**Background**
A builder of arc-welding cells for frames, trailers and machine parts needs a six-axis welding robot arm. It stands on the floor and welds long seams with gas-shielded wire. The controller, drives and welding source stand in separate cabinets.

**Goals**
- Payload of 12 kg including the torch, with its centre of mass 60 mm in front of the tool flange and 60 mm off its axis.
- Reach of 2010 mm from the vertical axis to the wrist centre.
- Speeds of at least 175 °/s on the three main axes, 380 °/s on forearm roll and wrist bend, and 560 °/s on tool roll.
- Travel of at least 150° each way about the vertical, 170° each way in both rolls and 95° each way in wrist bend.
- Repeatability of ±0.1 mm.
- The 18 mm torch cable follows the wrist without catching on fixtures. It can be changed without disturbing the robot's own wiring.
- Axes hold, and keep their position count, when power fails.

**Constraints**
- 400 robots a year.
- Mass up to 300 kg.
- The arm also carries a 10 kg wire feeder (four M8 screws on 50 × 48 mm) and an 18 kg wire spool to ISO 544, 300 mm across with a 52 mm bore.
- Floor plates have four M20 anchors on 330 × 300 mm.
- Torch adapters have a 42 mm pilot and six M5 screws on a 57 mm circle.
- The drives supply 220 V three-phase, for motors of 7.2 kW rated output in all.
- If control fails, a full-speed run past the end of travel on a main axis, with payload, must not break a structural part.
- Indoor use among spatter and fume at 0 to 45 °C; storage down to −20 °C.
- The maker has a general machine, sheet-metal, welding, paint and assembly shop, and buys from foundries, forges, moulders, gear makers and drive suppliers.

---

**What the arm has to hold**

The worst static case is the arm stretched out level. The 12 kg payload alone puts about 12 × 9.81 × 2.02 = 238 N m on axis 2. With feeder and links I estimate 930 to 960 N m, to be confirmed once the castings are weighed. Each kilogram at the wrist costs 9.81 × 1.85 = 18 N m there, so mass beyond the elbow decides most of what follows.

I put axis 2 160 mm forward of axis 1 and 515 mm above the floor. The lower arm is 767 mm long, axis 4 lies 200 mm above axis 3, and the wrist centre is 1065 mm out. That gives 160 + 767 + √(200² + 1065²) = 2010.6 mm; a lower arm of 765 mm would fall 1.4 mm short. A balancer or parallel link would relieve axis 2, but a 3 kW motor on a 145.6:1 reducer gives 9.5 × 145.6 × 0.8 = 1100 N m without one, so I leave it out.

**Where the cables go**

A torch cable outside the forearm would wrap round it at every roll and catch on fixtures, so forearm and wrist are hollow. The cable runs in its own aluminium tube, 28 × 1 mm, from the elbow to the fork. The wrist motors' leads lie round that tube, in a ring (44 − 28) / 2 = 8 mm wide; the thickest is 6.5 mm. The cable can then be drawn out without touching them. The price is that the 26 mm tube bore, not the 40 mm wrist, is the narrowest place for the 18 mm cable.

The wrist motors could sit at the elbow and drive through nested shafts, but those would narrow the cable's way. I put them in the fork with toothed belts. Their 1.8 kg at about 1.56 m costs 27 N m on axis 2.

Axis 1 is hollow too. A motor on its centreline would push the harness outside the turret, so the motor stands to one side and turns a gear of 84 teeth round a cable tube of 52 mm bore. The leads are gripped 1.1 m apart on axis 1 and 0.63 m apart on axis 4. At full travel they twist 168 / 1.1 = 153 and 190 / 0.63 = 302 °/m, against 360 for the cable chosen.

Reducers 2 and 3 have their sun gears in the middle, so the harness passes them outside in a 30 mm conduit. A saddle clamps it on the lower arm, under a cover, with about 565 mm free below and 540 mm above.

**Six drives**

All motors are bought servos with a brake and a multi-turn encoder. Two lithium cells under a lid in the base keep the turn count. The ratings are motor torque × ratio × 0.8, or the reducer's own rating where that is lower.

- Axis 1 carries no weight, only acceleration: 600 N m rated, 1800 peak.
- Axis 2 needs up to 960 N m and has 1100.
- Axis 3 needs about 350: 150 from the payload, and 200 from my mass allowances for forearm, wrist, elbow and feeder. It has 410.
- Axis 4 sees 12 × 9.81 × 0.176 = 21 N m with the wrist bent, and has 54.
- Axis 5 sees the same 21 plus about 2 for the wrist and flange, and has 24. This is the tightest.
- Axis 6 needs 12 × 9.81 × 0.06 = 7 and has 12.

Axes 1 to 3 use cycloidal reducers, whose main bearings also carry the links. Axes 4 and 5 use strain-wave units with crossed roller bearings. On axis 4 I estimate 520 N m of tilt against the bearing's 580, and only if the controller keeps axis 3 below 16 rad/s².

Axis 6 has a belt, a bevel pair and a spur pair, with no reducer behind them to hide their play. An eccentric sleeve sets the spur mesh and two shims set the bevel mesh, for about 0.06 mm at the torch tip.

**Castings, and where iron stops**

At 400 a year, sand casting suits the hollow links. A welded lower arm would need its hub, neck, stop lugs and screw pads jigged and stress-relieved every time; a pattern brings them in one piece. Die-casting tools for parts this large are hard to justify at that volume.

Base, turret and lower arm are ductile iron, for stiffness. From the elbow outward the structure is A356, because of those 18 N m per kilogram. The lower arm's waist is about 121 × 86 mm with 8 mm walls. As a rounded box it has a second moment near 5 × 10⁶ mm⁴, so axis 2's full peak of 2700 N m gives 2700 × 10³ × 60 / (5 × 10⁶) = 32 MPa. Its buffers load the arm harder: 38 kN at about 130 mm is 4900 N m, or 59 MPa. Neither sum counts twist or the 76 × 56 mm core windows in the waist, so the stress at the windows' corners must be worked out against the iron's fatigue strength before release. The forearm has 6 mm walls.

Casting asks for 3 mm of stock on machined faces, windows for the core prints, and raised pads where screws go. The arm's pads are thicker than the walls that feed them, so they are cast against chills. Both its reducer seats are cut in one set-up, which keeps axes 2 and 3 parallel.

Plates and brackets are laser-cut mild steel, but the wrist's front cap is aluminium. Spur gears are 16MnCr5, hobbed and case-hardened; the bevel pair is bought. The steel tubes and bearing carriers are turned from C45.

**Running past the end**

On axis 1 a lug meets a 24 mm soft steel pin 50 mm above its seat, at 171° either way. With a flow stress of 435 MPa the plastic moment is 24³ / 6 × 435 = 1000 N m. The pin therefore gives at 20 kN and absorbs about 780 J while it bends 45°. It has a puller thread and is then replaced.

Axes 2 and 3 have polyurethane buffers 3° past each limit. Axis 3's take an estimated 210 J, which is full speed with payload. Axis 2's take 260 J, about two thirds of full speed. Axes 4 to 6 have only the controller's limits.

**Building and servicing it**

Reducer 1 goes into the turret, the turret onto the base, and the carrier is screwed up from below. The cable tube, floor and motor 1 follow. The lower arm arrives with reducers 2 and 3 already on it, then the elbow with drive 4. The forearm's root screws are driven from the front through 13 mm ways in its end flange.

The wrist is set between the fork's members. The pinion shaft, the flange and the bevel pinion then go in, and both meshes are set. Each wrist motor sits on a slotted plate that tensions its belt. Covers, hatch and battery lid come off with screws. Three eyebolts in the turret lift the robot.

**Check against the brief**

- Payload at the stated offset: to be tested on axis 5, which uses about 23 of its 24 N m before the torch cable's stiffness is counted. If the cable takes more than the 1 N m left, reducer 5 must be a larger one. Met on the other axes' rated torque, though the axis 2 and 3 loads rest on estimated masses.
- Reach: met, at 2010.6 mm.
- Speeds: met, at 195, 197, 205, 425, 425 and 629 °/s, with the motors at 3300 to 5700 rpm of their 5000 or 6000.
- Travel: met, at ±168° about the vertical, ±190° in both rolls, and 110° up and 130° down in the wrist.
- Repeatability: to be tested. No encoder sits on an output, so gear play counts in full.
- Torch cable: met for changing it separately. How far it bows out of the fork with the wrist fully bent, and its life there, are to be tested.
- Position count without power: met while the cells last, which has to be worked out from the encoders' standby current. Holding: every motor has a brake, to be tested under load; motor 2's must hold about 960 / 145.6 = 6.6 N m.
- Mass: about 260 kg estimated, to be weighed.
- Feeder, spool, anchor and torch interfaces: met, with four M8 on 50 × 48 mm, a 50 mm hub for the 52 mm bore, 22 mm holes on 330 × 300 mm, and a 42 mm pilot with six M5 on 57 mm.
- Supply: met, at 220 V and 2 + 3 + 1.5 + 0.4 + 2 × 0.15 = 7.2 kW of rated output.
- Full-speed overrun: missed on axis 2, where 580 to 770 J would bottom the buffers; the stop blocks leave no room for larger ones. Missed on axis 1 with the arm stretched: ½ × 12 × 2.18² × 3.4² = 330 J from the payload and ½ × 110 × 3.4² = 640 J from the arm, at an estimated 110 kg m², exceed the pin's 780 J. Missed on axis 3 too, where the estimated 210 J leaves no margin for a motor that drives on: its peak of 1020 N m, over 14 mm of buffer at 100 mm radius, adds 1020 × 0.14 = 143 J.
- Spatter, working temperature and cold storage: to be tested. Lip seals, gaskets and covers are in place. Servo ratings usually hold to 40 °C, so motor 2's supplier must confirm its torque at 45 °C.

Two more points stay open. Axis 6's small pinion runs at an estimated 1350 MPa of contact stress at peak, so its life must be calculated and then tested before release. Its belt also crosses axis 5, so the controller must turn motor 6 whenever the wrist bends.

Still to be done, and not yet in the model below. All three hold up its release, because each alters a casting pattern:

1. Axis 2: larger buffers, for 770 J plus the motor's push, with new stop blocks on the turret and lugs on the arm, all checked with reducer 2 for the higher force. This may cost travel, for which the brief sets no figure on this axis.
2. Axis 1: a thicker stop pin in a wider well in the base, for 970 J plus the motor's push. Lug, seat and reducer 1 must then be checked above 20 kN.
3. Axis 3: larger buffers, for 210 J plus the motor's push. A stop from 205 °/s, or 3.58 rad/s, within 14 mm averages 3.58² / (2 × 0.14) = 46 rad/s² against the 16 allowed in motion, so reducer 4's bearing must be shown to stand it or be enlarged, then all three stops tested at full speed with payload.

design.py (build123d, millimetres) builds the pieces and their assembly, and ends with product, the parts list, where each made piece names the folder of its shop programs. Its other words: bodies: what moves as one, the first standing still; joins: how the copies of a body hold; joints: a tree, each at 0 in the pose drawn; couples: gears, screws, belts and cables; cables: drawn only; order: each copy with the way it comes from, and how far; show: about six seconds of the product at work; stands: false if it is held, hung or bolted down; mounted: what a wall, door or bench holds; yearly: how many are made in a year; spec: the ratings, loads, sizes and flows of such a product; drives: what moves each axis; tools: tool points with their payload; unit: two parts of one bought reducer or screw. Part 1 of 5:

FILE: design.py
"""Six-axis arc-welding robot: 12 kg payload, 2010 mm reach, hollow forearm and wrist."""

import math
from bisect import bisect
from collections import namedtuple
from dataclasses import dataclass, field
from functools import cache
from itertools import accumulate

from build123d import *


# ---------------------------------------------------------------- axes and pose
SHOULDER_X, SHOULDER_Z = 160, 515  # axis 2 from axis 1 and from the floor
ARM_LENGTH = 767  # axis 2 to axis 3
ELBOW_RISE = 200  # axis 3 to axis 4
FOREARM_LENGTH = 1065  # axis 3 to axis 5, along axis 4
FLANGE_X = 105  # axis 5 to the tool flange
ARM_LEAN, WRIST_BEND = 9, 70
SHOULDER = (SHOULDER_X, SHOULDER_Z)

# ---------------------------------------------------------------- shop sizes
STOCK = 3  # machining stock on castings
LEAD_IN = 0.5  # chamfer at seats, spigots and shaft ends
PLAY, MILLED_PLAY = 0.04, 0.1  # comes off a spigot that slides into its seat
H7_PLAY = 0.02  # a bought unit's spigot is h7, and its seat H7
SEAT, PRESS = 0.008, 0.015  # tightness of a bearing's seat (k5, N7) and of a hub
NIP = 0.1  # a clamped bearing ring stands this far proud, more than its width strays
O_RING_CORD, THIN_CORD, GASKET_T, SQUEEZED = 2.5, 1.5, 2, 0.8  # seals are pressed to this share of their thickness
PITCH = {3: 0.5, 4: 0.7, 5: 0.8, 6: 1, 8: 1.25, 10: 1.5, 12: 1.75, 36: 1.5}
TAP_DRILL = {3: 2.5, 4: 3.3, 5: 4.2, 6: 5, 8: 6.8, 10: 8.5, 12: 10.2, 36: 34.5}
CLEAR = {3: 3.4, 4: 4.5, 5: 5.5, 6: 6.6, 8: 9, 10: 11, 12: 13.5}  # ISO 273, medium
DRILL_POINT, JIG_POINT = 140, 118  # slanted holes are drilled in jigs

# ---------------------------------------------------------------- bought drives
# Flanges, pilots, shafts and overall sizes are those of their classes.
Motor = namedtuple("Motor", "square pcd screw spigot spigot_h plate shaft shoulder tip key end_screw stator brake encoder encoder_d")
MOTOR_1 = Motor(130, 145, 8, 110, 5, 12, 22, 7, 47, 6, 6, 112, 156, 190, 84)  # 2 kW
MOTOR_2 = MOTOR_1._replace(stator=120, brake=164, encoder=198)  # 3 kW
MOTOR_3 = MOTOR_1._replace(stator=104, brake=146, encoder=176)  # 1.5 kW
MOTOR_4 = Motor(60, 70, 5, 50, 3, 7, 14, 5, 23, 5, 5, 60, 88, 110, 52)  # 400 W
WRIST_MOTOR = Motor(40, 46, 4, 30, 2.5, 8, 8, 3, 22, 0, 0, 66, 92, 112, 38)  # 150 W, the most that a 40 flange gives

# Cycloidal reducers; heights count from the output face. The carrier's screws stand in its posts, between the cranks: (their angles, (radius, angle) of each screw).
# The arm's hubs are closed, so reducers 2 and 3 are of the through-bolt type, screwed on from their input side.
Cycloid = namedtuple("Cycloid", "carrier body flange bore front flange_from flange_to back length posts carrier_screw case_ring case_screw head_seat ratio")
CYCLOID_1 = Cycloid(176, 199, 250, 73, 6, 24, 46, 68, 72, ((0, 120, 240), ((67, -20), (67, 0), (67, 20))), 12, (12, 228, 15), 10, 0, 36.75)  # 100C class, hollow
CYCLOID_2 = Cycloid(140, 160, 204, 37, 6, 27, 47, 74, 80, ((60, 180, 300), ((56, -22), (56, 0), (56, 22), (35, 0))), 12, (16, 184, 11.25), 10, 60, 145.61)  # 125N class
CYCLOID_3 = Cycloid(104, 118, 159, 37, 5, 18, 34, 61, 65, ((0, 180), ((38, -43.5), (38, -14.5), (38, 14.5), (38, 43.5))), 10, (12, 142, 0), 8, 48, 126)  # 42N class
PILOT_DEPTH = 4  # of a carrier in its link
WAVE_4_RATIO, WAVE_5_RATIO = 30, 80  # strain-wave units of sizes 32 and 20

Gear = namedtuple("Gear", "module teeth shift backlash")
CENTRE_GEAR, PINION_1 = Gear(2, 84, 0, 0.08), Gear(2, 26, 0, 0.08)
GEAR_4, PINION_4 = Gear(1.25, 68, 0, 0.06), Gear(1.25, 28, 0, 0.06)
GEAR_6, PINION_6 = Gear(0.8, 85, -0.5, 0.008), Gear(0.8, 16, 0.5, 0.008)
BEVEL_PINION, BEVEL_WHEEL, BEVEL_FACE = Gear(1.25, 16, 0.2, 0.015), Gear(1.25, 24, -0.2, 0.015), 6
MOTOR_1_Y = CENTRE_GEAR.module * (CENTRE_GEAR.teeth + PINION_1.teeth) / 2
MOTOR_4_Y = -GEAR_4.module * (GEAR_4.teeth + PINION_4.teeth) / 2
SHAFT_6_Y = GEAR_6.module * (GEAR_6.teeth + PINION_6.teeth) / 2

Belt = namedtuple("Belt", "pitch pitch_line back groove depth motor_teeth driven_teeth")  # HTD 5M and 3M
BELTS, BELT_WIDTH = {5: Belt(5, 0.57, 1.6, 3.3, 2.2, 20, 20), 6: Belt(3, 0.38, 1.2, 2, 1.3, 20, 80)}, 9

Ring = namedtuple("Ring", "bore outside width")  # bearings and lip seals
BEARING_6816, BEARING_6806, BEARING_688 = Ring(80, 100, 10), Ring(30, 42, 7), Ring(8, 16, 5)
BEARING_DOUBLE, CROSSED_ROLLER, NEEDLE_1210 = Ring(8, 22, 11), Ring(60, 90, 13), Ring(12, 16, 10)
SEAL_1, SEAL_4, SEAL_6_REAR, SEAL_6_FRONT = Ring(60, 80, 8), Ring(52, 62, 8), Ring(50, 58, 4), Ring(70, 80, 5)
SEAL_CONE = 1.8  # a shaft enters its lip seal on a cone of 20 to 25 degrees, this deep (DIN 3760)

# ---------------------------------------------------------------- stops and zero marks
RANGE_1, RANGE_2, RANGE_3 = (-168, 168), (-80, 150), (-150, 85)  # axis 2 from upright, axis 3 from square to the arm
OVERRUN = 3  # a buffer meets its lug this many degrees past the limit
# Pressed to half their height, the buffers take 260 J at 38 kN on axis 2 (two thirds of full speed) and 210 J at 31 kN on axis 3 (full speed, with payload).
BUFFER_2, BUFFER_3, BUFFER_STUD = (40, 28), (36, 28), (8, 10)  # diameter and height, thread and length
ZERO_D, ZERO_DEPTH = 5, 7  # reamed holes on both sides of each joint take a mastering pin or a two-pin gauge

# ---------------------------------------------------------------- base
FOOT_H, FOOT_RELIEF, FOOT_PADS = 24, 3, (78, 70)
FOOT = [(196, -176, 10), (202, 0, 40), (196, 176, 10), (78, 202, 60), (-78, 202, 60), (-196, 176, 10), (-196, -176, 10), (-78, -202, 60), (78, -202, 60)]
ANCHOR_GRID, ANCHOR_D = (330, 300), 22  # for M20 anchors
FOOT_DOWELS = [(-130, -168), (130, 168)]
EYE_THREAD, EYE_DEPTH, EYE_SEAT_D = 12, 22, 32  # for eyebolts DIN 580 M12 of 340 kg, which come out once the robot stands
FOOT_EYES = [(x, -y) for x, y in FOOT_DOWELS]  # to lift and turn the base in the works
FLOOR_D, FLOOR_T, FLOOR_Z, FLOOR_RING = 357, 2, 7, (6, 336, 30)  # the sheet under the harness loop
DRUM_R, DRUM_TOP_R, DRUM_TOP, DRUM_WALL = 192, 189, 188, 11
SHIELD_ROWS = [(20, 183, 196, 201.5), (90, 180, 195, 201), (130, 173, 190, 198), (162, 163, 181, 193)]  # height, and x at the edge, on the flank and on the crease
DECK_UNDER, DECK_TOP, DECK_BOSS_R, DECK_SEAT = 87, 103, 98, 84
REDUCER_1_Z = 104
REAR_BOX_HALF, REAR_BOX_WALL, REAR_BOX_TOP, REAR_BOX_SLOPE = 85, 8, 158, 22
REAR_BOX_FOOT = (-366, 10)
LID_X, LID_SIZE, LID_WINDOW, LID_GRID = -266, (62, 128), (44, 104), (44, 116)
CONNECTOR_PLATE, CONNECTOR_WINDOW, SOCKET_ROWS = (148, 138), (116, 106), (-27, 27)
PLATE_SEAT = 1  # the machined face for that plate's gasket stands this far off the box's slope
SOCKET_CUTOUT, SOCKET_GRID, SOCKET_DEPTH = (86, 35), (103, 32), 18  # heavy-duty housing of size 16 B
POST_X, POST_D, POST_FLOOR, POST_MOUTH, POST_TOP, POST_SLEEVE_D = -208, 24, 90, 126, 190, 34  # the stop pin of axis 1
POST_BEND, WELL_WIDTH, WELL_FOOT, APRON_SIZE = 45, 28, 34, (34, 112)  # the well in which it bends
ZERO_1_R, ZERO_1_ANGLE = 182, 210
OUTLET_1_ANGLE, OUTLET_1_Z, OUTLET_1_R, OUTLET_1_END = 70, 93.5, 41, 181  # the way of the old grease, from under reducer 1 out through the deck
BASE_WAY_D, BASE_WAY_Z, GROMMET_T, REAR_BOX_FRONT, EARTH_AT = 52, 52, 19, -194, (-88, 0)
CELLS, CELL_PEGS = [(-9.2, 16), (9.2, 16)], [(6, -2.75), (-6, -49.23)]  # plus terminals and pegs of two AA holders
BOARD_SIZE, BOARD_CORNER, BOARD_GRID, BOARD_PLUG, BOARD_T, STANDOFF_H = (40, 100), 2, (32, 92), (10, 36), 1.6, 10

# ---------------------------------------------------------------- turret
RIM_R, RIM_UNDER, RIM_TOP, TURRET_DECK = 212, 192, 208, 222
STOP_LUG_X, STOP_LUG_Z, STOP_LUG_SIZE = 204, 176, (20, 32)  # the lug under the rim
SKIRT_R, GEAR_ROOM_R, GEAR_ROOM_TOP = 128, 92, 208
PILLAR_R, PILLAR_Y, PILLAR_WALL, SHOULDER_R = 185, -115, 10, 131
PILLAR_FAR_SIDE = [(-52, 652), (-22, 540), (15, 480), (116, 222)]
MOTOR_1_Z, MOTOR_2_Y, REDUCER_2_Y = 236, -34, -140
CENTRE_GEAR_Z, CENTRE_GEAR_WIDTH, INPUT_1_RING = 188, 16, (6, 98, 0)
SHOULDER_EYE, DECK_EYES, DECK_EYE_Z = (SHOULDER_X, -88), [(-147, 62), (-150, -58)], 236  # the robot hangs from these three
TUBE_1_BORE, TUBE_1_TOP, TUBE_1_RING, GRIP_1_Z = 52, 240, (4, 84, 30), 258
BOX_Y, BOX_WALL = -225, 4
CABLE_BOX = [(-131, 237, 6), (94, 237, 6), (104, 273, 10), (128, 287, 10), (133, 320, 6), (34, 348, 8), (17, 314, 10), (-131, 314, 6)]
BOX_SCREWS = [(-88, 246), (-122, 305), (103, 282), (78, 328)]  # each on a line that passes motor 1 and the pillar
CONDUIT_D, FITTING_THREAD, PLUG_DEPTH = 30, 36, 24
BOX_FLARE_R = 28  # under the box's roof, the conduit's boss flares out past its spot face
SPOOL_PAD_Y, BRACKET_T, BRACKET_LIP, GUARD_T = 197, 8, 70, 3
SPOOL_AT, GUARD_D = (-178, 421), 314
SPOOL_PEG, WIRE_GUIDE = (0, 25), (-315, 50)  # the hub's peg; the hole in the lip for the wire's conduit
SPOOL_BRACKET = [(-38, 245, 10), (104, 245, 6), (104, 320, 6), (28, 320, 20), (-232, 538, 10), (-232, 585), (-337, 585), (-337, 496, 10)]
BRACKET_SCREWS = [(x, z) for x in (0, 70) for z in (260, 296)]

# ---------------------------------------------------------------- lower arm
# Rows along the arm: height, front and back (as -x), inner and outer face (as -y), fullness, widest line.
ARM_ROWS = [(-108, -108, 108, 134, 244, (2.7, 6), 160), (20, -106, 107, 134, 244, (2.7, 6), 160), (110, -84, 93, 133, 236, (3.1, 5), 165), (200, -60, 80, 132, 224, (4, 5), 170),
            (300, -46, 78, 131, 218, (5, 5), 173), (450, -43, 78, 130, 216, (5, 5), 173), (570, -50, 72, 131, 212, (5, 5), 171), (670, -65, 70, 134, 206, (4.5, 5), 168),
            (752, -74, 74, 136, 202, (4, 5), 165), (842, -75, 75, 136, 201, (4, 5), 165)]
ARM_ROOM_TOP = (210, 186)  # under the scoop and the dish
ARM_WALL, ARM_WINDOWS = 8, (250, 450, 545)
HUB_FLARE_R, HUB_FLARE_Y = 95, -154  # inside the hub, the carrier's boss flares out behind the relief for the reducer's case
HUB_R, HUB_RING_R, HUB_FACE_Y, HUB_FLAT_Y, HEAD_R, DISH_Y = 111, 121, -118, -232, 75, -194
NECK_R, NECK_FACE_Y, REDUCER_3_Y = 79, -87, -100
ARM_MIDDLE_X, SADDLE_Z, SADDLE_Y = -16, 355, -218
ARM_PADS = [(-10, 250), (-16, 450)]
DRESS_PAD, DRESS_PAD_Y = (-16, 350), -124  # on the inner face, for the clamp of the wire conduit, the welding lead and the gas hose
LUGS_2, STOP_2_Y = [((-96, 127), -92), ((79, 133), 79)], -138  # the faces that stop axis 2 backward and forward: middle, and the angle they look along
ZERO_2_ANGLE = -50
PAD_SCREW_STEP = 56
SADDLE_T, SADDLE_WIDTH, SADDLE_INSIDE, SADDLE_HEIGHT, SADDLE_SPAN, SADDLE_SCREW_STEP = 3, 30, 64, 37, 112, 98
COVER_SCREW_STEP, COVER_WALL, COVER_CREASES = 38, 5, (312, 398)
CLAMP_AT = (-3, SADDLE_Y - SADDLE_HEIGHT / 2)  # x and y of the conduit in the saddle's rubber clamp
ARM_PANEL, ARM_PANEL_AT, ARM_PANEL_SLOPE = (66, 164), (-11, -210, 556), 2.5  # the sunk panel between the conduit's cover and the dish

# ---------------------------------------------------------------- elbow
ELBOW_R, ELBOW_RING_Y, ELBOW_NEAR_Y, ELBOW_FAR_Y, ELBOW_SLOPE = 86, -84, -68, 13, 47
BARREL_R, BARREL_FRONT, ELBOW_REAR, ELBOW_SIDE_Y = 80, 267, 85, -104
MOTOR_3_Y, MOTOR_4_X, REDUCER_4_X, OUTPUT_4_X = -8, 200, 232, 270
REDUCER_4_D, REDUCER_4_PILOT, OUTPUT_4_D, GEAR_4_X, GEAR_4_WIDTH, INPUT_4_RING = 140, 92, 148, 214, 10, (6, 68, 0)
TUBE_4_BORE, TUBE_4_FLANGE, TUBE_4_REAR, GEAR_4_BORE = 47, 70, 196, 58
GUIDE_D, GUIDE_WALL, GUIDE_REAR, GUIDE_FRONT = 28, 1, 98, 712  # the torch cable's own tube; the wrist's leads lie round it
BUSH_D, BUSH_FLANGE_T, BUSH_END, BUSH_PLAY = 36, 3, 116, 0.3  # carries that tube's tail
SLEEVE_4_BORE, BELL_D, BELL_R = 44, 57, 5  # the plastic sleeve in the tube of axis 4, and its bell mouth
SLEEVE_4_D, BARB_D, BARB_ROOM_D, BARB_ROOM_X = TUBE_4_BORE + 0.1, TUBE_4_BORE + 0.8, 49, OUTPUT_4_X  # the sleeve's barb, and its recess in the tube's front end
GRIP_4_AT, GRIP_4_Y, GRIP_4_HOLE = (122, 247), (-24, -16), 24  # where the elbow holds those leads
OUTLET_4_X, OUTLET_4_ANGLE = 260, -39
ELBOW_TOP, FEEDER_AT, FEEDER_GRID = 283, (135, -42), (50, 48)  # the seat of the wire feeder
WEB_RIB = (16, 6)  # width and height of the rib along the web's front edge
WEB_TOP, WEB_ROOT_R, WEB_BACK_WALL = 108, 9, 16  # the web's back, its round into the housing, and its wall over the pocket
STRIKER_R, STRIKER_HALF, STOP_3_Y = 100, 18, -106  # the elbow's lug, which meets the two buffers on the arm's neck
STRIKER_FOOT = (56, 60)  # x and z at which the lug's foot runs out into the ring, on both sides
ELBOW_SECTION = [(ELBOW_SIDE_Y, 118, 4), (BARREL_R - 1, 118, BARREL_R - 1), (BARREL_R - 1, 278, BARREL_R - 1), (ELBOW_SIDE_Y, 278, 4)]
ELBOW_COVER = [(84, 118, 26), (208, 118, 34), (208, 276, 34), (84, 276, 26)]
ELBOW_COVER_Y = -158
ELBOW_COVER_SCREWS = [(201, 174), (201, 226), (128, 125), (128, 269)]
SPOUT_AT, SPOUT_SLOPE, SPOUT_SPLAY = (75, -166, 107), 54, 32

# ---------------------------------------------------------------- forearm
TUBE_SECTION = [(-53, -42, 12), (53, -42, 12), (53, 26, 30), (27, 68, 22), (-27, 68, 22), (-53, 26, 30)]
TUBE_BORE, TUBE_WALL, TUBE_FLANGE_R, TUBE_FLANGE_T, FORK_X, FORK_PILOT = 48, 6, 79, 12, 696, 56
TUBE_SCREW_R, TUBE_SCREW_ANGLES, SCREW_SEAT_H, DRIVER_WAY_D = 68, (-58, -20, 12, 42, 138, 168, 200, 238), 1, 13
FORK_SCREWS, FORK_SCREW_X, END_WALL = [(-14, -60), (14, -60), (-34, 36), (34, 36)], 719, 16
ROOT_DOWEL, FORK_DOWEL, DOWEL = (0, -68), (0, -44), (6, 14)
ACCESS_D, PLUG_T = 16, 6  # the driver's ways to screws in the fork and the wrist, and their rubber plugs
ROOT_R, FORK_INNER, FORK_FLOOR, FORK_FACE, SIDE_FACE, FORK_RIM = 82, 57, 65, 80, 96, 9
NOSE_R, NOSE_TOP_SLOPE, NOSE_UNDER_SLOPE, SIDE_REAR, SIDE_TOP, SIDE_UNDER = 55, 7, 10, 697, 82, -23
SIDE_SCREW_INSET = 4.5
WRIST_MOTOR_Z, MOTOR_5_X, MOTOR_6_X = 45, 763, 832  # for belts of 710 and 627
HATCH_AT, HATCH_SIZE, HATCH_WINDOW, HATCH_Z = (792, 0), (150, 111), (126, 90), 78  # over the wrist motors' plugs
MOTOR_PLATE, MOTOR_PLATE_T, MOTOR_PLATE_GRID, MOTOR_PLATE_DROP = (82, 45), 4, (66, 14), 6  # the screws stand low, between the belt's runs
BELT_Y, PULLEY_HUB_Y = 77, 73
HUB_BORE, HUB_FLANGE, HUB_FLANGE_T, HUB_RING = 68, 88, 6, (8, 78, 22.5)  # of reducer 5 and the support cap

# ---------------------------------------------------------------- wrist and torch
HOUSING_R, HOUSING_HALF, HOUSING_REAR, HOUSING_FRONT, CAP_T = 65, 54, 57, 93, 8
CHEEK_GAP, NEAR_CHEEK_Y, FAR_CHEEK_Y, NEAR_CHEEK_R, FAR_CHEEK_R = 22, -45, 54, 42, 48
CHEEK_RIB, CHEEK_RIB_Z = 6, 21
OUTPUT_5_Y, OUTPUT_5_D, OUTPUT_5_RING, OUTPUT_5_SCREW, OUTPUT_5_DOWEL = -43, 56, (8, 32, 22.5), 5, (22, 0)
WRIST_DOWEL_DEPTH, WRIST_DOWEL_PLAY = 8, 0.05  # that dowel is pressed into the near cheek, and slides into the reducer's output
BEVEL_BORE, CARTRIDGE_RING, CARTRIDGE_FLANGE_T = 42, (6, 52, 30), 6
SHAFT_6_REAR, SHAFT_6_FRONT, GEAR_6_X, GEAR_6_JOINT = 24, 57, 69, 88
SLEEVE_D, SLEEVE_OFFSET, SLEEVE_FLAT, SHIM_T, END_CAP_Y = 19, 0.4, 8, 1, 20
WRIST_BORE, FLANGE_RING, TOOL_RING, TOOL_DOWEL = 42, (6, 52, 0), (6, 57, 30), (1, 60, 15)
LINER_BORE, LINER_COLLAR, LINER_COLLAR_T, LINER_PLAY, MOUNT_PILOT = 40, 44, 2, 0.1, 3
CAP_SCREW_R, CAP_SCREW_ANGLES, ZERO_6_R = 56, (45, 90, 135, 225, 270, 315), 47
TORCH_CABLE_END, KEY_FLOOR = 130, 2.8
MOUNT_T, NECK_D, NOZZLE_D, NECK_KNEE, NECK_BEND, NECK_TIP = 12, 16, 19, 400, 29, 140


# ================================================================ sketches and features
ADD, CUT, COMMON = Mode.ADD, Mode.SUBTRACT, Mode.INTERSECT


def sin(degrees):
    return math.sin(math.radians(degrees))


def cos(degrees):
    return math.cos(math.radians(degrees))


def tan(degrees):
    return math.tan(math.radians(degrees))


def spot(axis, level, u=0, v=0):
    """A point at that level of an axis; u and v are the two other coordinates, in the order x, y, z."""
    return Vector({"X": (level, u, v), "Y": (u, level, v), "Z": (u, v, level)}[axis[-1]])


def heading(way):
    """The unit vector of "+X", "-Y" and so on."""
    return spot(way, -1 if way[0] == "-" else 1)


def facing(way, level, at=(0, 0), x_dir=None):
    """The place of a part whose own z points that way."""
    return Plane(spot(way, level, *at), x_dir=x_dir or spot(way, 0, 1, 0), z_dir=heading(way)).location


def polar(radius, angles, centre=(0, 0)):
    return [(centre[0] + radius * cos(a), centre[1] + radius * sin(a)) for a in angles]


def circle_of(count, pcd, first=0, centre=(0, 0)):
    return polar(pcd / 2, [first + k * 360 / count for k in range(count)], centre)


def grid_of(size, centre=(0, 0)):
    return [(centre[0] + a * size[0] / 2, centre[1] + b * size[1] / 2) for a, b in ((-1, -1), (1, -1), (1, 1), (-1, 1))]


def oblong(size, radius=0, centre=(0, 0)):
    return [(*p, radius) for p in grid_of(size, centre)]


def between(u0, v0, u1, v1, radius=0):
    return [(u0, v0, radius), (u1, v0, radius), (u1, v1, radius), (u0, v1, radius)]


def corners(points):
    """For each corner (u, v) or (u, v, radius) of an outline: where its round begins, its middle, and where it ends."""
    out = []
    for k, point in enumerate(points):
        here, radius = Vector(*point[:2]), point[2] if len(point) > 2 else 0
        back, on = ((Vector(*points[(k + step) % len(points)][:2]) - here).normalized() for step in (-1, 1))
        half = back.get_angle(on) / 2
        reach = radius / tan(half)
        out.append((here + back * reach, here + (back + on).normalized() * (radius / sin(half) - radius) if radius else here, here + on * reach))
    return out


def inset(points, by):
    """An anticlockwise outline, moved inward."""
    out = []
    for k, point in enumerate(points):
        here, radius = Vector(*point[:2]), point[2] if len(point) > 2 else 0
        come, go = (here - Vector(*points[k - 1][:2])).normalized(), (Vector(*points[(k + 1) % len(points)][:2]) - here).normalized()
        moved = here + Vector(-come.Y - go.Y, come.X + go.X) * (by / (1 + come.dot(go)))
        out.append((moved.X, moved.Y, radius and max(radius - by * math.copysign(1, come.cross(go).Z), 2)))
    return out


def sketch(points, place):
    """The face inside an outline; place(u, v) lays it into space."""
    rounds, edges = [[place(p.X, p.Y) for p in corner] for corner in corners(points)], []
    for (start, middle, end), following in zip(rounds, rounds[1:] + rounds[:1]):
        if (end - start).length > 1e-6:
            edges.append(Edge.make_three_point_arc(start, middle, end))
        if (following[0] - end).length > 1e-6:
            edges.append(Edge.make_line(end, following[0]))
    return Face(Wire(edges))


def across(axis, level, points):
    return sketch(points, lambda u, v: spot(axis, level, u, v))


def pad(axis, start, end, points, mode=ADD):
    """Extrudes an outline from one level of an axis to another."""
    return extrude(across(axis, start, points), abs(end - start), dir=spot(axis, end - start).normalized(), mode=mode)


def lathe(profile, axis="Z", at=(0, 0), mode=ADD):
    """Revolves a profile of (radius, level) about a line along an axis."""
    return revolve(sketch(profile, lambda r, level: spot(axis, level, at[0] + r, at[1])), Axis(spot(axis, 0, *at), spot(axis, 1)), mode=mode)


def rod(d, start, end, axis="Z", at=(0, 0), mode=ADD):
    return lathe(between(0, start, d / 2, end), axis, at, mode)


@cache
def _cushion(axis, start, end, points, round_start, round_end):
    with BuildPart() as part:
        pad(axis, start, end, points)
        for level, radius in ((start, round_start), (end, round_end)):
            if radius:
                fillet(part.edges().filter_by(lambda e: all(abs((e @ t).dot(spot(axis, 1)) - level) < 1e-4 for t in (0, 0.5, 1))), radius)
    return part.part


def cushion(axis, start, end, points, round_start=0, round_end=0, mode=ADD):
    """A pad whose end faces have rounded edges."""
    add(_cushion(axis, start, end, tuple(points), round_start, round_end), mode=mode)


def stepped(*steps):
    """One side of a turned profile from steps (diameter, from, to), as (radius, level); a gap between two steps is a cone."""
    return list(dict.fromkeys(p for d, start, end in steps for p in ((d / 2, start), (d / 2, end))))


def broken(profile, size=LEAD_IN):
    """An anticlockwise turned profile with its square outside corners chamfered."""
    out = []
    for k, point in enumerate(profile):
        here = Vector(*point)
        back, on = Vector(*profile[k - 1]) - here, Vector(*profile[(k + 1) % len(profile)]) - here
        if point[0] > 0 and on.cross(back).Z > 0 and abs(back.dot(on)) < 1e-6 and min(back.length, on.length) > 2.4 * size > 0:
            out += [tuple(here + way.normalized() * size)[:2] for way in (back, on)]
        else:
            out.append(point)
    return out


def turned(outside, inside=None, size=LEAD_IN):
    """The closed profile of a turned piece from its outside and inside steps, both listed upward."""
    bore = stepped(*inside) if inside else [(0, outside[0][1]), (0, outside[-1][2])]
    return broken(stepped(*outside) + bore[::-1], size)


# ================================================================ machined features; the shop's programs are made from these too
OPEN = 500  # a cut is open this far toward the spindle


def _spun(profile, place):
    return Solid.revolve(sketch(profile, lambda r, z: Vector(r, 0, z)), 360, Axis.Z).moved(place)


@dataclass
class Flat:
    """A face that looks that way, within (u0, v0, u1, v1); with a corner radius it is a pocket."""
    name: str
    way: str
    level: float
    within: tuple
    radius: float = 0
    frame: Location = field(default_factory=Location)

    def solids(self):
        return [Solid.extrude(across(self.way, self.level, between(*self.within, self.radius)), heading(self.way) * OPEN).moved(self.frame)]


@dataclass
class Seat:
    """A round recess with its floor at level. hub: an island left standing; mouth: the level of its lead-in; fit: finished to size."""
    name: str
    way: str
    level: float
    d: float
    at: tuple = (0, 0)
    hub: float = 0
    mouth: float = None
    fit: bool = False
    frame: Location = field(default_factory=Location)

    def solids(self):
        r, top = self.d / 2, abs(self.mouth - self.level) if self.mouth is not None else 0
        wall = [(r, top - LEAD_IN), (r + LEAD_IN, top), (r + LEAD_IN, top + 0.2), (r, top + 0.2)] if top else []
        return [_spun([(self.hub / 2, 0), (r, 0), *wall, (r, OPEN), (self.hub / 2, OPEN)], self.frame * facing(self.way, self.level, self.at))]


@dataclass
class Holes:
    """Holes from a face at level, with full diameter to depth. kind: "drill", "ream" or "tap"; sunk: (diameter, depth) of a counterbore."""
    name: str
    way: str
    level: float
    points: list
    d: float
    depth: float
    kind: str = "drill"
    through: bool = False
    sunk: tuple = None
    frame: Location = field(default_factory=Location)

    @property
    def drill(self):
        return {"drill": self.d, "ream": self.d - (0.1 if self.d <= 6 else 0.2), "tap": TAP_DRILL.get(self.d)}[self.kind]

    @property
    def drill_depth(self):
        return self.depth if self.kind == "drill" or self.through else self.depth + (2.5 * PITCH[self.d] if self.kind == "tap" else 1)

    def places(self, lift=0):
        """Where a screw's head bears, lift above the face."""
        return [self.frame * facing(self.way, self.level, p) * Pos(0, 0, lift - (self.sunk[1] if self.sunk else 0)) for p in self.points]

    def solids(self):
        r, rise = self.d / 2, 12
        pilot = self.drill / 2 if self.kind == "tap" else r
        top = [(0, rise), (self.sunk[0] / 2, rise), (self.sunk[0] / 2, -self.sunk[1]), (r, -self.sunk[1])] if self.sunk else [(0, rise), (r, rise)]
        wall = [(r, -self.depth), (pilot, -self.depth)] if pilot < r and not self.through else []
        point = DRILL_POINT if self.frame == Location() else JIG_POINT
        tip = (0, -self.drill_depth - (0 if self.through else pilot / tan(point / 2)))
        return [_spun([*top, *wall, (r if self.through else pilot, -self.drill_depth), tip], self.frame * facing(self.way, self.level, p)) for p in self.points]


def o_ring_recess(name, way, face, motor, at=(0, 0), cord=O_RING_CORD):
    """Round a motor's spigot."""
    return Seat(name, way, face - SQUEEZED * cord * heading(way).dot(spot(way, 1)), round(motor.spigot + 2.8 * cord, 1), at)


def carrier_points(c, centre=(0, 0)):
    posts, screws = c.posts
    return [polar(radius, [post + angle], centre)[0] for post in posts for radius, angle in screws]


def zero_hole(axis, way, level, at, frame=Location(), depth=ZERO_DEPTH, through=False):
    return Holes(f"zero hole of axis {axis}", way, level, [at], ZERO_D, depth, "ream", through, frame=frame)


def buffer_hole(buffer, frame):
    """For a buffer whose top lies at the frame's origin and looks along its z."""
    return Holes("stop buffer", "+Z", -buffer[1], [(0, 0)], BUFFER_STUD[0], BUFFER_STUD[1] + 2, "tap", frame=frame)


def machine(cuts):
    """Takes faces, seats and holes out of the part that is being built."""
    for cut in cuts:
        add(cut.solids(), mode=CUT)


def drill_through(d, points, start, end, axis="Z"):
    add([Solid.make_cylinder(d / 2, end - start, Plane(spot(axis, start, *p), z_dir=spot(axis, 1))) for p in points], mode=CUT)


# ================================================================ sculpted bodies
def section(x, y0, y1, z0, z1, n, mid):
    """The outline across X at x: y0 to y1 wide at height mid, z0 to z1 high; n (above, below): 2 an ellipse, 6 nearly square."""
    y, half, edges = (y0 + y1) / 2, (y1 - y0) / 2, []
    for high, power in zip((z1 - mid, z0 - mid), n):
        lean = min(tan(1.5) * abs(high), 0.6 * half)
        turns = [k * math.pi / 400 for k in range(401)]
        rise = [abs(math.sin(t)) ** (2 / power) if 0 < k < 400 else 0 for k, t in enumerate(turns)]
        fine = [Vector(x, y + (half - lean * r) * math.copysign(abs(math.cos(t)) ** (2 / power), math.cos(t)), mid + high * r) for t, r in zip(turns, rise)]
        run = [0, *accumulate((b - a).length for a, b in zip(fine, fine[1:]))]
        spots = [(bisect(run, s := run[-1] * k / 12) - 1, s) for k in range(1, 12)]
        points = [fine[0], *(fine[i] + (fine[i + 1] - fine[i]) * ((s - run[i]) / (run[i + 1] - run[i])) for i, s in spots), fine[-1]]
        ways = [Vector(0, -lean, way * high).normalized() * (run[-1] / 12) for way in (1, -1)]
        edges.append(Edge.make_spline(points, ways, parameters=list(range(13)), scale=False))
    return Wire(edges)


def round_end(row, depth, fullness):
    """Rows that close an end: half a circle in plan, and in height a dome of that fullness."""
    x, y0, y1, z0, z1, n, mid = row
    y, out = (y0 + y1) / 2, []
    for f in (0.12, 0.2, 0.3, 0.4, 0.5, 0.6, 0.7, 0.8, 0.87, 0.93, 0.97, 0.99, 1):
        along = math.sqrt(1 - f * f)
        high = (1 - along ** fullness) ** (1 / fullness)
        out.append((x + depth * (1 - along), y + (y0 - y) * f, y + (y1 - y) * f, mid + (z0 - mid) * high, mid + (z1 - mid) * high, n, mid))
    return out


def even(rows, count=40):
    """Rows at even steps, on curves that pass through the given ones and never overshoot them."""
    flat = [(*r[:5], *r[5], r[6]) for r in rows]
    steps = [math.hypot(b[0] - a[0], max(abs(v - u) for u, v in zip(a[1:5], b[1:5]))) for a, b in zip(flat, flat[1:])]
    rates = [[(v - u) / h for u, v in zip(a, b)] for a, b, h in zip(flat, flat[1:], steps)]
    slopes = [rates[0], *([2 * p * q / (p + q) if p * q > 0 else 0 for p, q in zip(a, b)] for a, b in zip(rates, rates[1:])), rates[-1]]
    out = []
    for i in range(count):
        s, k = i * sum(steps) / (count - 1), 0
        while k < len(steps) - 1 and s > steps[k]:
            s, k = s - steps[k], k + 1
        t, h = s / steps[k], steps[k]
        r = [(1 + 2 * t) * (1 - t) ** 2 * a + t * (1 - t) ** 2 * h * p + t * t * (3 - 2 * t) * b + t * t * (t - 1) * h * q for a, b, p, q in zip(flat[k], flat[k + 1], slopes[k], slopes[k + 1])]
        out.append((*r[:5], (r[5], r[6]), r[7]))
    return out


def sculpted(rows, radii, at):
    """A smooth solid through rows, both ends rounded over these radii."""
    first, last = round_end(rows[0], radii[0], rows[0][5][0]), round_end(rows[-1], -radii[1], rows[-1][5][0])
    return Solid.make_loft([at * section(*row) for row in even(first + rows[1:-1] + last[::-1])])


# ================================================================ the links' frames
ARM = Pos(SHOULDER_X, 0, SHOULDER_Z) * Rot(0, -ARM_LEAN, 0)
ELBOW = ARM * Pos(0, 0, ARM_LENGTH)
FOREARM = ELBOW * Pos(0, 0, ELBOW_RISE)
WRIST = FOREARM * Pos(FOREARM_LENGTH, 0, 0) * Rot(0, WRIST_BEND, 0)


# ================================================================ base
# The patterns' fillets of R3 in the castings' inside corners aren't drawn
REAR_FACE = Pos(REAR_BOX_FOOT[0], 0, REAR_BOX_FOOT[1]) * Rot(0, REAR_BOX_SLOPE, 0) * Pos(0, 0, 80)  # its -x looks out of the rear box
PLATE_SCREWS = [(66 * a, 61 * b) for a in (-1, 0, 1) for b in (-1, 0, 1) if a or b]
LID_SCREWS = grid_of(LID_GRID, (LID_X, 0))
DRAINS = circle_of(4, 290, 45)
DRAIN_HOLES = Holes("drains", "+Z", DECK_TOP, DRAINS, 9, DECK_TOP - DECK_UNDER + 1, through=True)
TUBE_1_HOLES = Holes("cable tube screws", "-Z", DECK_SEAT, circle_of(*TUBE_1_RING), 5, 11, "tap")
PLATE_FACE = Flat("connector plate face", "-X", -PLATE_SEAT, (-80, -75, 80, 75), frame=REAR_FACE)
PLATE_HOLES = Holes("connector plate screws", "-X", -PLATE_SEAT, PLATE_SCREWS, 5, PLATE_SEAT + REAR_BOX_WALL + 2, "tap", True, frame=REAR_FACE)
LID_HOLES = Holes("battery lid screws", "+Z", REAR_BOX_TOP + 1, LID_SCREWS, 4, REAR_BOX_WALL + 2, "tap", True)
BASE_EARTH = Holes("earth screw", "-Z", DECK_SEAT, [EARTH_AT], 5, 11, "tap")
OUTLET_1 = Rot(0, 0, OUTLET_1_ANGLE)
OUTLET_1_MOUTH = Holes("mouth of the axis 1 grease outlet", "+X", DRUM_R, [(0, OUTLET_1_Z)], 14, DRUM_R - OUTLET_1_END, frame=OUTLET_1)
OUTLET_1_WAY = Holes("axis 1 grease way", "+X", OUTLET_1_END, [(0, OUTLET_1_Z)], TAP_DRILL[12], OUTLET_1_END - OUTLET_1_R, frame=OUTLET_1)
OUTLET_1_HOLE = Holes("axis 1 grease outlet", "+X", OUTLET_1_END, [(0, OUTLET_1_Z)], 12, 17, "tap", frame=OUTLET_1)
ZERO_1_AT = polar(ZERO_1_R, [ZERO_1_ANGLE])[0]
FLOOR_HOLES = Holes("floor screws", "-Z", FLOOR_Z, circle_of(*FLOOR_RING), 5, 10, "tap")
BASE_CUTS = [
    DRAIN_HOLES,
    Flat("foot pads", "-Z", 0, (-210, -210, 210, 210)),
    Seat("screw face under the deck", "-Z", DECK_SEAT, 2 * DECK_BOSS_R + 6),
    Seat("cable tube bore", "-Z", REDUCER_1_Z + 5, SEAL_1.bore, mouth=DECK_SEAT, fit=True),
    Seat("floor seat", "-Z", FLOOR_Z, FLOOR_D + 3, hub=FLOOR_D - 57),
    FLOOR_HOLES,
    TUBE_1_HOLES,
    BASE_EARTH,
    Holes("eyebolt threads", "-Z", 0, FOOT_EYES, EYE_THREAD, FOOT_H + 1, "tap", True),
    Holes("anchor holes", "-Z", 0, grid_of(ANCHOR_GRID), ANCHOR_D, FOOT_H + 1, through=True),
    Holes("dowel holes", "-Z", 0, FOOT_DOWELS, 12, FOOT_H + 1, "ream", True),
    Seat("deck boss", "+Z", REDUCER_1_Z + PILOT_DEPTH, 2 * DECK_BOSS_R + 6),
    Seat("carrier pilot", "+Z", REDUCER_1_Z, CYCLOID_1.carrier, mouth=REDUCER_1_Z + PILOT_DEPTH, fit=True),
    Seat("grease sump", "+Z", REDUCER_1_Z - 2, 2 * OUTLET_1_R + 10),
    Holes("carrier screws", "+Z", REDUCER_1_Z, carrier_points(CYCLOID_1), CLEAR[12], REDUCER_1_Z - DECK_SEAT + 1, through=True),
    Holes("sump hole", "+Z", REDUCER_1_Z, polar(OUTLET_1_R, [OUTLET_1_ANGLE]), 9, REDUCER_1_Z - OUTLET_1_Z),
    Seat("stop pin seat", "+Z", POST_FLOOR, POST_D, (POST_X, 0), fit=True),
    Holes("vent under the stop pin", "+Z", POST_FLOOR, [(POST_X, 0)], 9, REAR_BOX_WALL + 1, through=True),
    zero_hole(1, "+Z", DRUM_TOP, ZERO_1_AT, depth=10),
    OUTLET_1_MOUTH,
    OUTLET_1_WAY,
    OUTLET_1_HOLE,
    Flat("lid face", "+Z", REAR_BOX_TOP + 1, (-310, -76, -229, 76), 11),
    LID_HOLES,
    PLATE_FACE,
    PLATE_HOLES,
]


def rear_box(wall=0):
    """The rear box from the side, less a wall."""
    x, z = REAR_BOX_FOOT
    return inset([(x, z, 12), (-150, z), (-150, REAR_BOX_TOP), (x + (REAR_BOX_TOP - z) * tan(REAR_BOX_SLOPE), REAR_BOX_TOP, 12)], wall)


def stop_pin_well():
    """Seen along x: it opens from the seat's mouth at the angle to which the pin bends."""
    top = REAR_BOX_TOP + 2
    half = WELL_FOOT / 2 + (top - POST_MOUTH) * tan(POST_BEND)
    return [(-WELL_FOOT / 2, POST_MOUTH, 3), (WELL_FOOT / 2, POST_MOUTH, 3), (half, top), (-half, top)]


def stop_pin_boss():
    """Round the pin's seat and its well, under the rear box's roof."""
    foot, knee, top = POST_D / 2 + 12, POST_MOUTH - 5, REAR_BOX_TOP - 3
    side = [(foot, POST_FLOOR - 6, 8), (foot, knee, 6), (foot + (top - knee) * tan(POST_BEND), top, 0)]
    return side + [(-y, z, r) for y, z, r in side[::-1]]


@cache
def base_flares():
    """The two swept buttresses on the sides of the drum."""
    with BuildPart() as flares:
        pad("X", -120, 120, [(-201, 20), (201, 20), (190, 68, 150), (150, 134), (-150, 134), (-190, 68, 150)])
        pad("Y", -210, 210, [(-76, 20), (76, 20), (113, 134), (-113, 134)], COMMON)
    return flares.part


@cache
def base_shield():
    """The shield on the front of the drum: a crease runs down its middle, and the drum scallops its top edge."""
    with BuildPart() as shield:
        loft([across("Z", z, [(120, -121), (edge, -121, 4), (flank, -52, 160), (crease, 0, 6), (flank, 52, 160), (edge, 121, 4), (120, 121)]) for z, edge, flank, crease in SHIELD_ROWS])
    return shield.part


@cache
def base_casting():
    with BuildPart() as base:
        cushion("Z", -STOCK, FOOT_H, FOOT, 0, 2)
        for size in ((2 * FOOT_PADS[0], 500), (500, 2 * FOOT_PADS[1])):
            pad("Z", -STOCK, FOOT_RELIEF, oblong(size), CUT)
        add(base_flares())
        add(base_shield())
        lathe([(0, FOOT_RELIEF + 5), (DRUM_R, FOOT_RELIEF + 5), (DRUM_TOP_R, DRUM_TOP, 3), (0, DRUM_TOP)])
        cushion("Y", -REAR_BOX_HALF, REAR_BOX_HALF, rear_box(), 10, 10)
        cushion("X", -186, -140, between(-REAR_BOX_HALF - 6, 12, REAR_BOX_HALF + 6, REAR_BOX_TOP + 4, 12), 5)  # collar
        pad("Z", REAR_BOX_TOP - 2, REAR_BOX_TOP + STOCK, oblong(LID_SIZE, 6, (LID_X, 0)))
        add(_cushion("X", -PLATE_SEAT - STOCK, REAR_BOX_WALL / 2, tuple(oblong(CONNECTOR_PLATE, 8)), 0, 0).moved(REAR_FACE))
        # the well for reducer 1, the room under the deck, and the way from there to the rear box
        well, boss_top = DRUM_TOP_R - DRUM_WALL, REDUCER_1_Z + PILOT_DEPTH + 2
        lathe([(0, boss_top), (DECK_BOSS_R, boss_top), (DECK_BOSS_R + 1, DECK_TOP, 3), (well - 1, DECK_TOP, 8), (well + 1, DRUM_TOP + 5), (0, DRUM_TOP + 5)], mode=CUT)
        lathe([(0, -10), (well + 1, -10), (well - 1, DECK_UNDER, 8), (DECK_BOSS_R + 1, DECK_UNDER, 3), (DECK_BOSS_R, DECK_SEAT - STOCK), (0, DECK_SEAT - STOCK)], mode=CUT)
        rod(SEAL_1.bore - 2 * STOCK, 70, 120, mode=CUT)
        room = [(min(x, REAR_BOX_FRONT), z, 4) for x, z, _ in rear_box(REAR_BOX_WALL)]
        cushion("Y", REAR_BOX_WALL - REAR_BOX_HALF, REAR_BOX_HALF - REAR_BOX_WALL, room, 3, 3, CUT)
        pad("X", POST_X - WELL_WIDTH / 2 - REAR_BOX_WALL, REAR_BOX_FRONT + 4, stop_pin_boss())
        pad("X", POST_X - WELL_WIDTH / 2, POST_X + WELL_WIDTH / 2, stop_pin_well(), CUT)
        lathe([(0, POST_MOUTH - 2), (POST_D / 2 - 1, POST_MOUTH - 2), (POST_D / 2 + 1, POST_MOUTH), (0, POST_MOUTH)], at=(POST_X, 0), mode=CUT)  # leads the pin in
        for angle in range(FLOOR_RING[2], 360, 360 // FLOOR_RING[0]):  # bosses for the floor's screws
            add(_cushion("Z", FLOOR_Z - STOCK, FOOT_H, tuple(between(FLOOR_RING[1] / 2 - 8, -8, well + 9, 8, 7)), 0, 3).moved(Rot(0, 0, angle)))
        add(_cushion("X", DECK_BOSS_R - 4, DRUM_R - 6, tuple(between(-11, DECK_SEAT, 11, DECK_TOP - 4, 3)), 0, 0).moved(OUTLET_1))  # round the grease way
        lathe([(0, DRUM_TOP - 24), (6.5, DRUM_TOP - 24, 5), (6.5, DRUM_TOP), (0, DRUM_TOP)], at=ZERO_1_AT)
        rod(BASE_WAY_D, REAR_BOX_FRONT - 2, -150, "X", (0, BASE_WAY_Z), CUT)
        pad("Z", 140, 170, oblong(LID_WINDOW, 4, (LID_X, 0)), CUT)
        extrude(across("X", -5, oblong(CONNECTOR_WINDOW, 8)).moved(REAR_FACE), 17, dir=(REAR_FACE * Pos(1, 0, 0)).position - REAR_FACE.position, mode=CUT)
    return base.part


def make_base():
    with BuildPart() as base:
        add(base_casting())
        machine(BASE_CUTS)
    return base.part


# ================================================================ turret
SKIRT_Z = REDUCER_1_Z + CYCLOID_1.flange_to
CASE_2_Y = REDUCER_2_Y + CYCLOID_2.flange_to
CASE_2_SCREW_Y = CASE_2_Y + 35
SCREW_RING_R, SHOULDER_WEB_Y = 104, CASE_2_Y + 15
BEARING_1_Z = CENTRE_GEAR_Z + CENTRE_GEAR_WIDTH + 4
SEAL_1_Z = BEARING_1_Z + BEARING_6816.width + 3
STOPS_2 = [Pos(SHOULDER_X, 0, SHOULDER_Z) * Rot(0, limit + way * OVERRUN, 0) * Pos(x, STOP_2_Y, z) * Rot(0, angle + 180, 0)  # where the arm's lugs meet the buffers
           for limit, way, ((x, z), angle) in zip(RANGE_2, (-1, 1), LUGS_2)]
CASE_1_HOLES = Holes("reducer 1 case screws", "-Z", SKIRT_Z, circle_of(*CYCLOID_1.case_ring), 10, 21, "tap")
MOTOR_1_HOLES = Holes("motor 1 screws", "+Z", MOTOR_1_Z, circle_of(4, MOTOR_1.pcd, 45, (0, MOTOR_1_Y)), 8, 15, "tap")

MOTOR_2_HOLES = Holes("motor 2 screws", "+Y", MOTOR_2_Y, circle_of(4, MOTOR_2.pcd, 45, SHOULDER), 8, 15, "tap")
CASE_2_HOLES = Holes("reducer 2 case screws", "-Y", CASE_2_Y, circle_of(*CYCLOID_2.case_ring, SHOULDER), CLEAR[10], CASE_2_SCREW_Y - CASE_2_Y + 1, through=True)
BRACKET_HOLES = Holes("spool bracket screws", "+Y", SPOOL_PAD_Y, BRACKET_SCREWS, 10, 16, "tap", True)
BOX_HOLES = Holes("cable box screws", "-Y", PILLAR_Y, BOX_SCREWS, CLEAR[5], PILLAR_WALL + 1, through=True)
GREASE_1_HOLES = Holes("axis 1 grease inlet", "+Z", TURRET_DECK, [(-76, 18)], 10, TURRET_DECK - GEAR_ROOM_TOP + 1, "tap", True)
INLET_2_HOLE = Holes("axis 2 grease inlet", "+Z", 4, [(0, 0)], 8, 34, "tap", True, frame=Pos(SHOULDER_X, -43, SHOULDER_Z + 81) * Rot(-15, 0, 0))
TURRET_EARTH = Holes("earth screw", "+Z", TURRET_DECK, [(-108, 48)], 5, 11, "tap")
TURRET_DRAINS = Holes("drains", "+Z", TURRET_DECK, polar(160, (40, 58, 122, 145, 170, 190)), 9, 13, through=True)
BUFFER_2_HOLES = [buffer_hole(BUFFER_2, place) for place in STOPS_2]
TURRET_ZERO_2 = zero_hole(2, "+Z", SHOULDER_R, (0, PILLAR_Y + 9), Pos(SHOULDER_X, 0, SHOULDER_Z) * Rot(0, ZERO_2_ANGLE, 0))
RIM_BOSS_TOP = TURRET_DECK + 2
SHOULDER_EYE_Z = SHOULDER_Z + SHOULDER_R - 1
SHOULDER_EYE_SEAT = Seat("eyebolt seat on the shoulder", "+Z", SHOULDER_EYE_Z, EYE_SEAT_D, SHOULDER_EYE)
SHOULDER_EYE_HOLE = Holes("eyebolt thread on the shoulder", "+Z", SHOULDER_EYE_Z, [SHOULDER_EYE], EYE_THREAD, EYE_DEPTH, "tap")
DECK_EYE_SEATS = [Seat("eyebolt seat on the deck", "+Z", DECK_EYE_Z, EYE_SEAT_D + 4, at) for at in DECK_EYES]
DECK_EYE_HOLES = Holes("eyebolt threads on the deck", "+Z", DECK_EYE_Z, DECK_EYES, EYE_THREAD, DECK_EYE_Z - RIM_TOP, "tap", True)
EYE_CUTS = [SHOULDER_EYE_SEAT, SHOULDER_EYE_HOLE, *DECK_EYE_SEATS, DECK_EYE_HOLES]
TURRET_CUTS = [
    TURRET_DRAINS,
    Seat("skirt face", "-Z", SKIRT_Z, 2 * SKIRT_R + 6),
    Seat("reducer 1 pilot", "-Z", REDUCER_1_Z + CYCLOID_1.length + 1, CYCLOID_1.body, mouth=SKIRT_Z, fit=True),
    Seat("centre gear bearing seat", "-Z", BEARING_1_Z + BEARING_6816.width, BEARING_6816.outside - SEAT, mouth=GEAR_ROOM_TOP, fit=True),
    Seat("inner ring relief", "-Z", BEARING_1_Z + BEARING_6816.width + 1, BEARING_6816.outside - 7),
    Seat("seal seat", "-Z", SEAL_1_Z + SEAL_1.width, SEAL_1.outside, mouth=BEARING_1_Z + BEARING_6816.width + 1, fit=True),
    CASE_1_HOLES,
    zero_hole(1, "-Z", RIM_UNDER, ZERO_1_AT, depth=RIM_BOSS_TOP - RIM_UNDER + 1, through=True),
    Flat("motor 1 pad", "+Z", MOTOR_1_Z, (-72, MOTOR_1_Y - 70, 72, MOTOR_1_Y + 70), 11),
    o_ring_recess("motor 1 O-ring recess", "+Z", MOTOR_1_Z, MOTOR_1, (0, MOTOR_1_Y)),
    Seat("motor 1 pilot", "+Z", MOTOR_1_Z - MOTOR_1.spigot_h - 1, MOTOR_1.spigot, (0, MOTOR_1_Y), mouth=MOTOR_1_Z - SQUEEZED * O_RING_CORD, fit=True),
    Seat("pinion room", "+Z", CENTRE_GEAR_Z - 4, 62, (0, MOTOR_1_Y)),
    Seat("room for the pinion's screw", "+Z", CENTRE_GEAR_Z - 12, 44, (0, MOTOR_1_Y)),
    MOTOR_1_HOLES,
    GREASE_1_HOLES,
    Seat("reducer 2 flange recess", "-Y", CASE_2_Y, CYCLOID_2.flange + 2, SHOULDER),
    Seat("reducer 2 pilot", "-Y", REDUCER_2_Y + CYCLOID_2.back + 1, CYCLOID_2.body, SHOULDER, mouth=CASE_2_Y, fit=True),
    Seat("carrier room", "-Y", REDUCER_2_Y + CYCLOID_2.length + 2, CYCLOID_2.carrier + 4, SHOULDER),
    Seat("motor 2 pilot", "-Y", MOTOR_2_Y + STOCK + 1, MOTOR_2.spigot, SHOULDER, fit=True),
    CASE_2_HOLES,
    BOX_HOLES,
    Seat("motor 2 pad", "+Y", MOTOR_2_Y, 172, SHOULDER),
    o_ring_recess("motor 2 O-ring recess", "+Y", MOTOR_2_Y, MOTOR_2, SHOULDER),
    Seat("case screw face", "+Y", CASE_2_SCREW_Y, 2 * SCREW_RING_R + 4, SHOULDER, hub=166),
    MOTOR_2_HOLES,
    Flat("spool bracket pad", "+Y", SPOOL_PAD_Y, (-30, 232, 100, 322), 11),
    BRACKET_HOLES,
    *BUFFER_2_HOLES,
    TURRET_ZERO_2,
    INLET_2_HOLE,
    TURRET_EARTH,
    *EYE_CUTS,
]


def pillar_side(wall=0):
    """The pillar from the side: its back slopes up to the shoulder."""
    slope = 28
    touch = (SHOULDER_X - (SHOULDER_R - 6) * cos(slope), SHOULDER_Z + (SHOULDER_R - 6) * sin(slope))
    return inset([(touch[0] - (touch[1] - 215) * tan(slope), 215), (262, 215), (262, 440), (170, 560), touch], wall)


def pillar_bell(wall=0):
    """The pillar's front: round about axis 1, and flared out under the shoulder."""
    return [(0, 215), (PILLAR_R - wall, 215), (PILLAR_R - wall, 330 + wall / 3, 90 + wall), (300 - wall, 490 + wall / 3), (300 - wall, 660), (0, 660)]


@cache
def pillar_room():
    with BuildPart() as room:
        lathe(pillar_bell(PILLAR_WALL))
        pad("Y", PILLAR_Y + PILLAR_WALL, 200, [(x, min(z, 500) if z > 230 else 200) for x, z, _ in pillar_side(PILLAR_WALL)[:3]] + [(150, 560), pillar_side(PILLAR_WALL)[4][:2]], COMMON)
        lathe([(0, -130), *stepped((2 * SHOULDER_R - 16, -130, SHOULDER_WEB_Y), (2 * SCREW_RING_R + 4, SHOULDER_WEB_Y, MOTOR_2_Y)), (0, MOTOR_2_Y)], "Y", SHOULDER, CUT)
    return room.part


@cache
def pillar():
    """The hollow pillar with the shoulder housing, open to the far side."""
    top, high, low, foot = PILLAR_FAR_SIDE
    with BuildPart() as part:
        lathe(pillar_bell())
        pad("Y", PILLAR_Y, 130, pillar_side(), COMMON)
        fillet(part.faces().sort_by(Axis.Y)[0].edges().filter_by(lambda e: 220 < e.center().Z < 440), 8)
        lathe([(0, PILLAR_Y - 1), (SHOULDER_R, PILLAR_Y - 1, 4), (SHOULDER_R + 2, 60), (0, 60)], "Y", SHOULDER)
        pad("X", -200, 320, [(-130, 200), (foot[0], 200), foot, (*low, 120), (*high, 120), top, (-130, 660)], COMMON)
        add(pillar_room(), mode=CUT)
        lathe([(0, CASE_2_SCREW_Y + STOCK), (SCREW_RING_R, CASE_2_SCREW_Y + STOCK), (SCREW_RING_R + 1, SHOULDER_WEB_Y, 5), (SHOULDER_R - 9, SHOULDER_WEB_Y, 5), (SHOULDER_R - 7, 120), (0, 120)],
              "Y", SHOULDER, CUT)
        pad("Z", 200, 520, between(-220, 12, 100, 220, 20), CUT)  # room for motor 1
        rod(164, CASE_2_SCREW_Y, MOTOR_2_Y + STOCK, "Y", SHOULDER)
    return part.part


@cache
def stop_block(side):
    """Stands behind a buffer of axis 2, and slopes down to the pillar's wall on that side."""
    half, back = BUFFER_2[0] / 2, -BUFFER_2[1]
    with BuildPart() as block:
        loft([across("Y", y, [(side * u, back - w) for u, w in ((half, 0), (half, 9), (half / 3, 19), (-half * wide, long), (-half * wide, 0))])
              for y, wide, long in ((PILLAR_Y - STOP_2_Y + 8, 1.7, 46), (-half, 1, 22))], ruled=True)
    return block.part


@cache
def turret_casting():
    with BuildPart() as turret:
        lathe([(0, SKIRT_Z - STOCK), (SKIRT_R, SKIRT_Z - STOCK), (SKIRT_R + 1, 210, 5), (178, 210, 5), (180, RIM_UNDER, 3), (RIM_R, RIM_UNDER, 6), (RIM_R, RIM_TOP, 6),
               (197, RIM_TOP + 1, 6), (190, TURRET_DECK, 4), (58, TURRET_DECK, 4), (56, MOTOR_1_Z - 2, 3), (0, MOTOR_1_Z - 2)])
        add(pillar())
        pad("Y", PILLAR_Y, PILLAR_Y + PILLAR_WALL, between(-132, 216, -60, 315, 6))  # wing behind the cable box
        pad("Z", 214, MOTOR_1_Z + STOCK, oblong((134, 134), 14, (0, MOTOR_1_Y)))
        lathe([(0, 168), (40, 168, 6), (42, 214), (0, 214)], at=(0, MOTOR_1_Y))  # round the pinion
        pad("X", -18, 88, [(172, 205), (188, 205), (188, 222), (SPOOL_PAD_Y + STOCK, 240), (SPOOL_PAD_Y + STOCK, 312), (182, 312, 4), (182, 240, 10)])  # spool bracket pad
        pad("Z", STOP_LUG_Z, RIM_UNDER + 8, oblong(STOP_LUG_SIZE, 3, (STOP_LUG_X, 0)))  # meets the base's stop pin at 171 degrees either way
        rod(POST_SLEEVE_D + 2, RIM_UNDER - 1, TURRET_DECK, at=polar(-POST_X, [150])[0], mode=CUT)  # a bent pin is drawn out through this notch
        for place, side in zip(STOPS_2, (-1, 1)):
            add(stop_block(side).moved(place))
        add(_cushion("Z", RIM_TOP - 4, RIM_BOSS_TOP, tuple(between(ZERO_1_R - 9, -9, RIM_R - 4, 9, 8)), 0, 2).moved(Rot(0, 0, ZERO_1_ANGLE)))
        rod(14, RIM_UNDER, RIM_TOP + 4, at=ZERO_1_AT)
        for at in DECK_EYES:
            lathe([(0, TURRET_DECK - 2), (EYE_SEAT_D / 2 + 1, TURRET_DECK - 2), (EYE_SEAT_D / 2, DECK_EYE_Z + 2), (0, DECK_EYE_Z + 2)], at=at)
        pad("Y", SHOULDER_WEB_Y - 2, SHOULDER_WEB_Y + 7, oblong((28, 22), 3, (SHOULDER_X, SHOULDER_Z + SCREW_RING_R + 15)))  # behind the shoulder's eyebolt
        cushion("Z", TURRET_DECK - 4, 234, [(-60, -172, 12), (78, -172, 40), (142, -118, 6), (142, PILLAR_Y + 5), (-60, PILLAR_Y + 5)], 0, 4)  # step under the cable box
        pad("Y", -14, 14, between(-46, MOTOR_1_Z - 6, 46, GRIP_1_Z + GROMMET_T, 4))  # the bridge that holds the leads over the tube of axis 1
        rod(BASE_WAY_D + 20, GRIP_1_Z, GRIP_1_Z + GROMMET_T)
        # cored rooms
        lathe([(0, 140), (CYCLOID_1.body / 2 - STOCK, 140), (CYCLOID_1.body / 2 - STOCK, 174), (GEAR_ROOM_R, 174), (GEAR_ROOM_R, GEAR_ROOM_TOP, 3), (47, GEAR_ROOM_TOP), (47, 215),
               (37, 215), (37, 226), (33, 226), (33, GRIP_1_Z), (BASE_WAY_D / 2, GRIP_1_Z), (BASE_WAY_D / 2, 290), (0, 290)], mode=CUT)
        lathe([(0, 200), (27, 200), (27, 233), (52, 233), (52, 245), (0, 245)], at=(0, MOTOR_1_Y), mode=CUT)
        lathe([(0, -130), (100, -130), (100, CASE_2_Y - STOCK), (77, CASE_2_Y - STOCK), (77, -68), (69, -68), (69, -61), (52, -61), (52, 0), (0, 0)], "Y", SHOULDER, CUT)
        pad("Y", PILLAR_Y - 5, PILLAR_Y + 15, between(-75, 250, 10, 308, 15), CUT)
    return turret.part
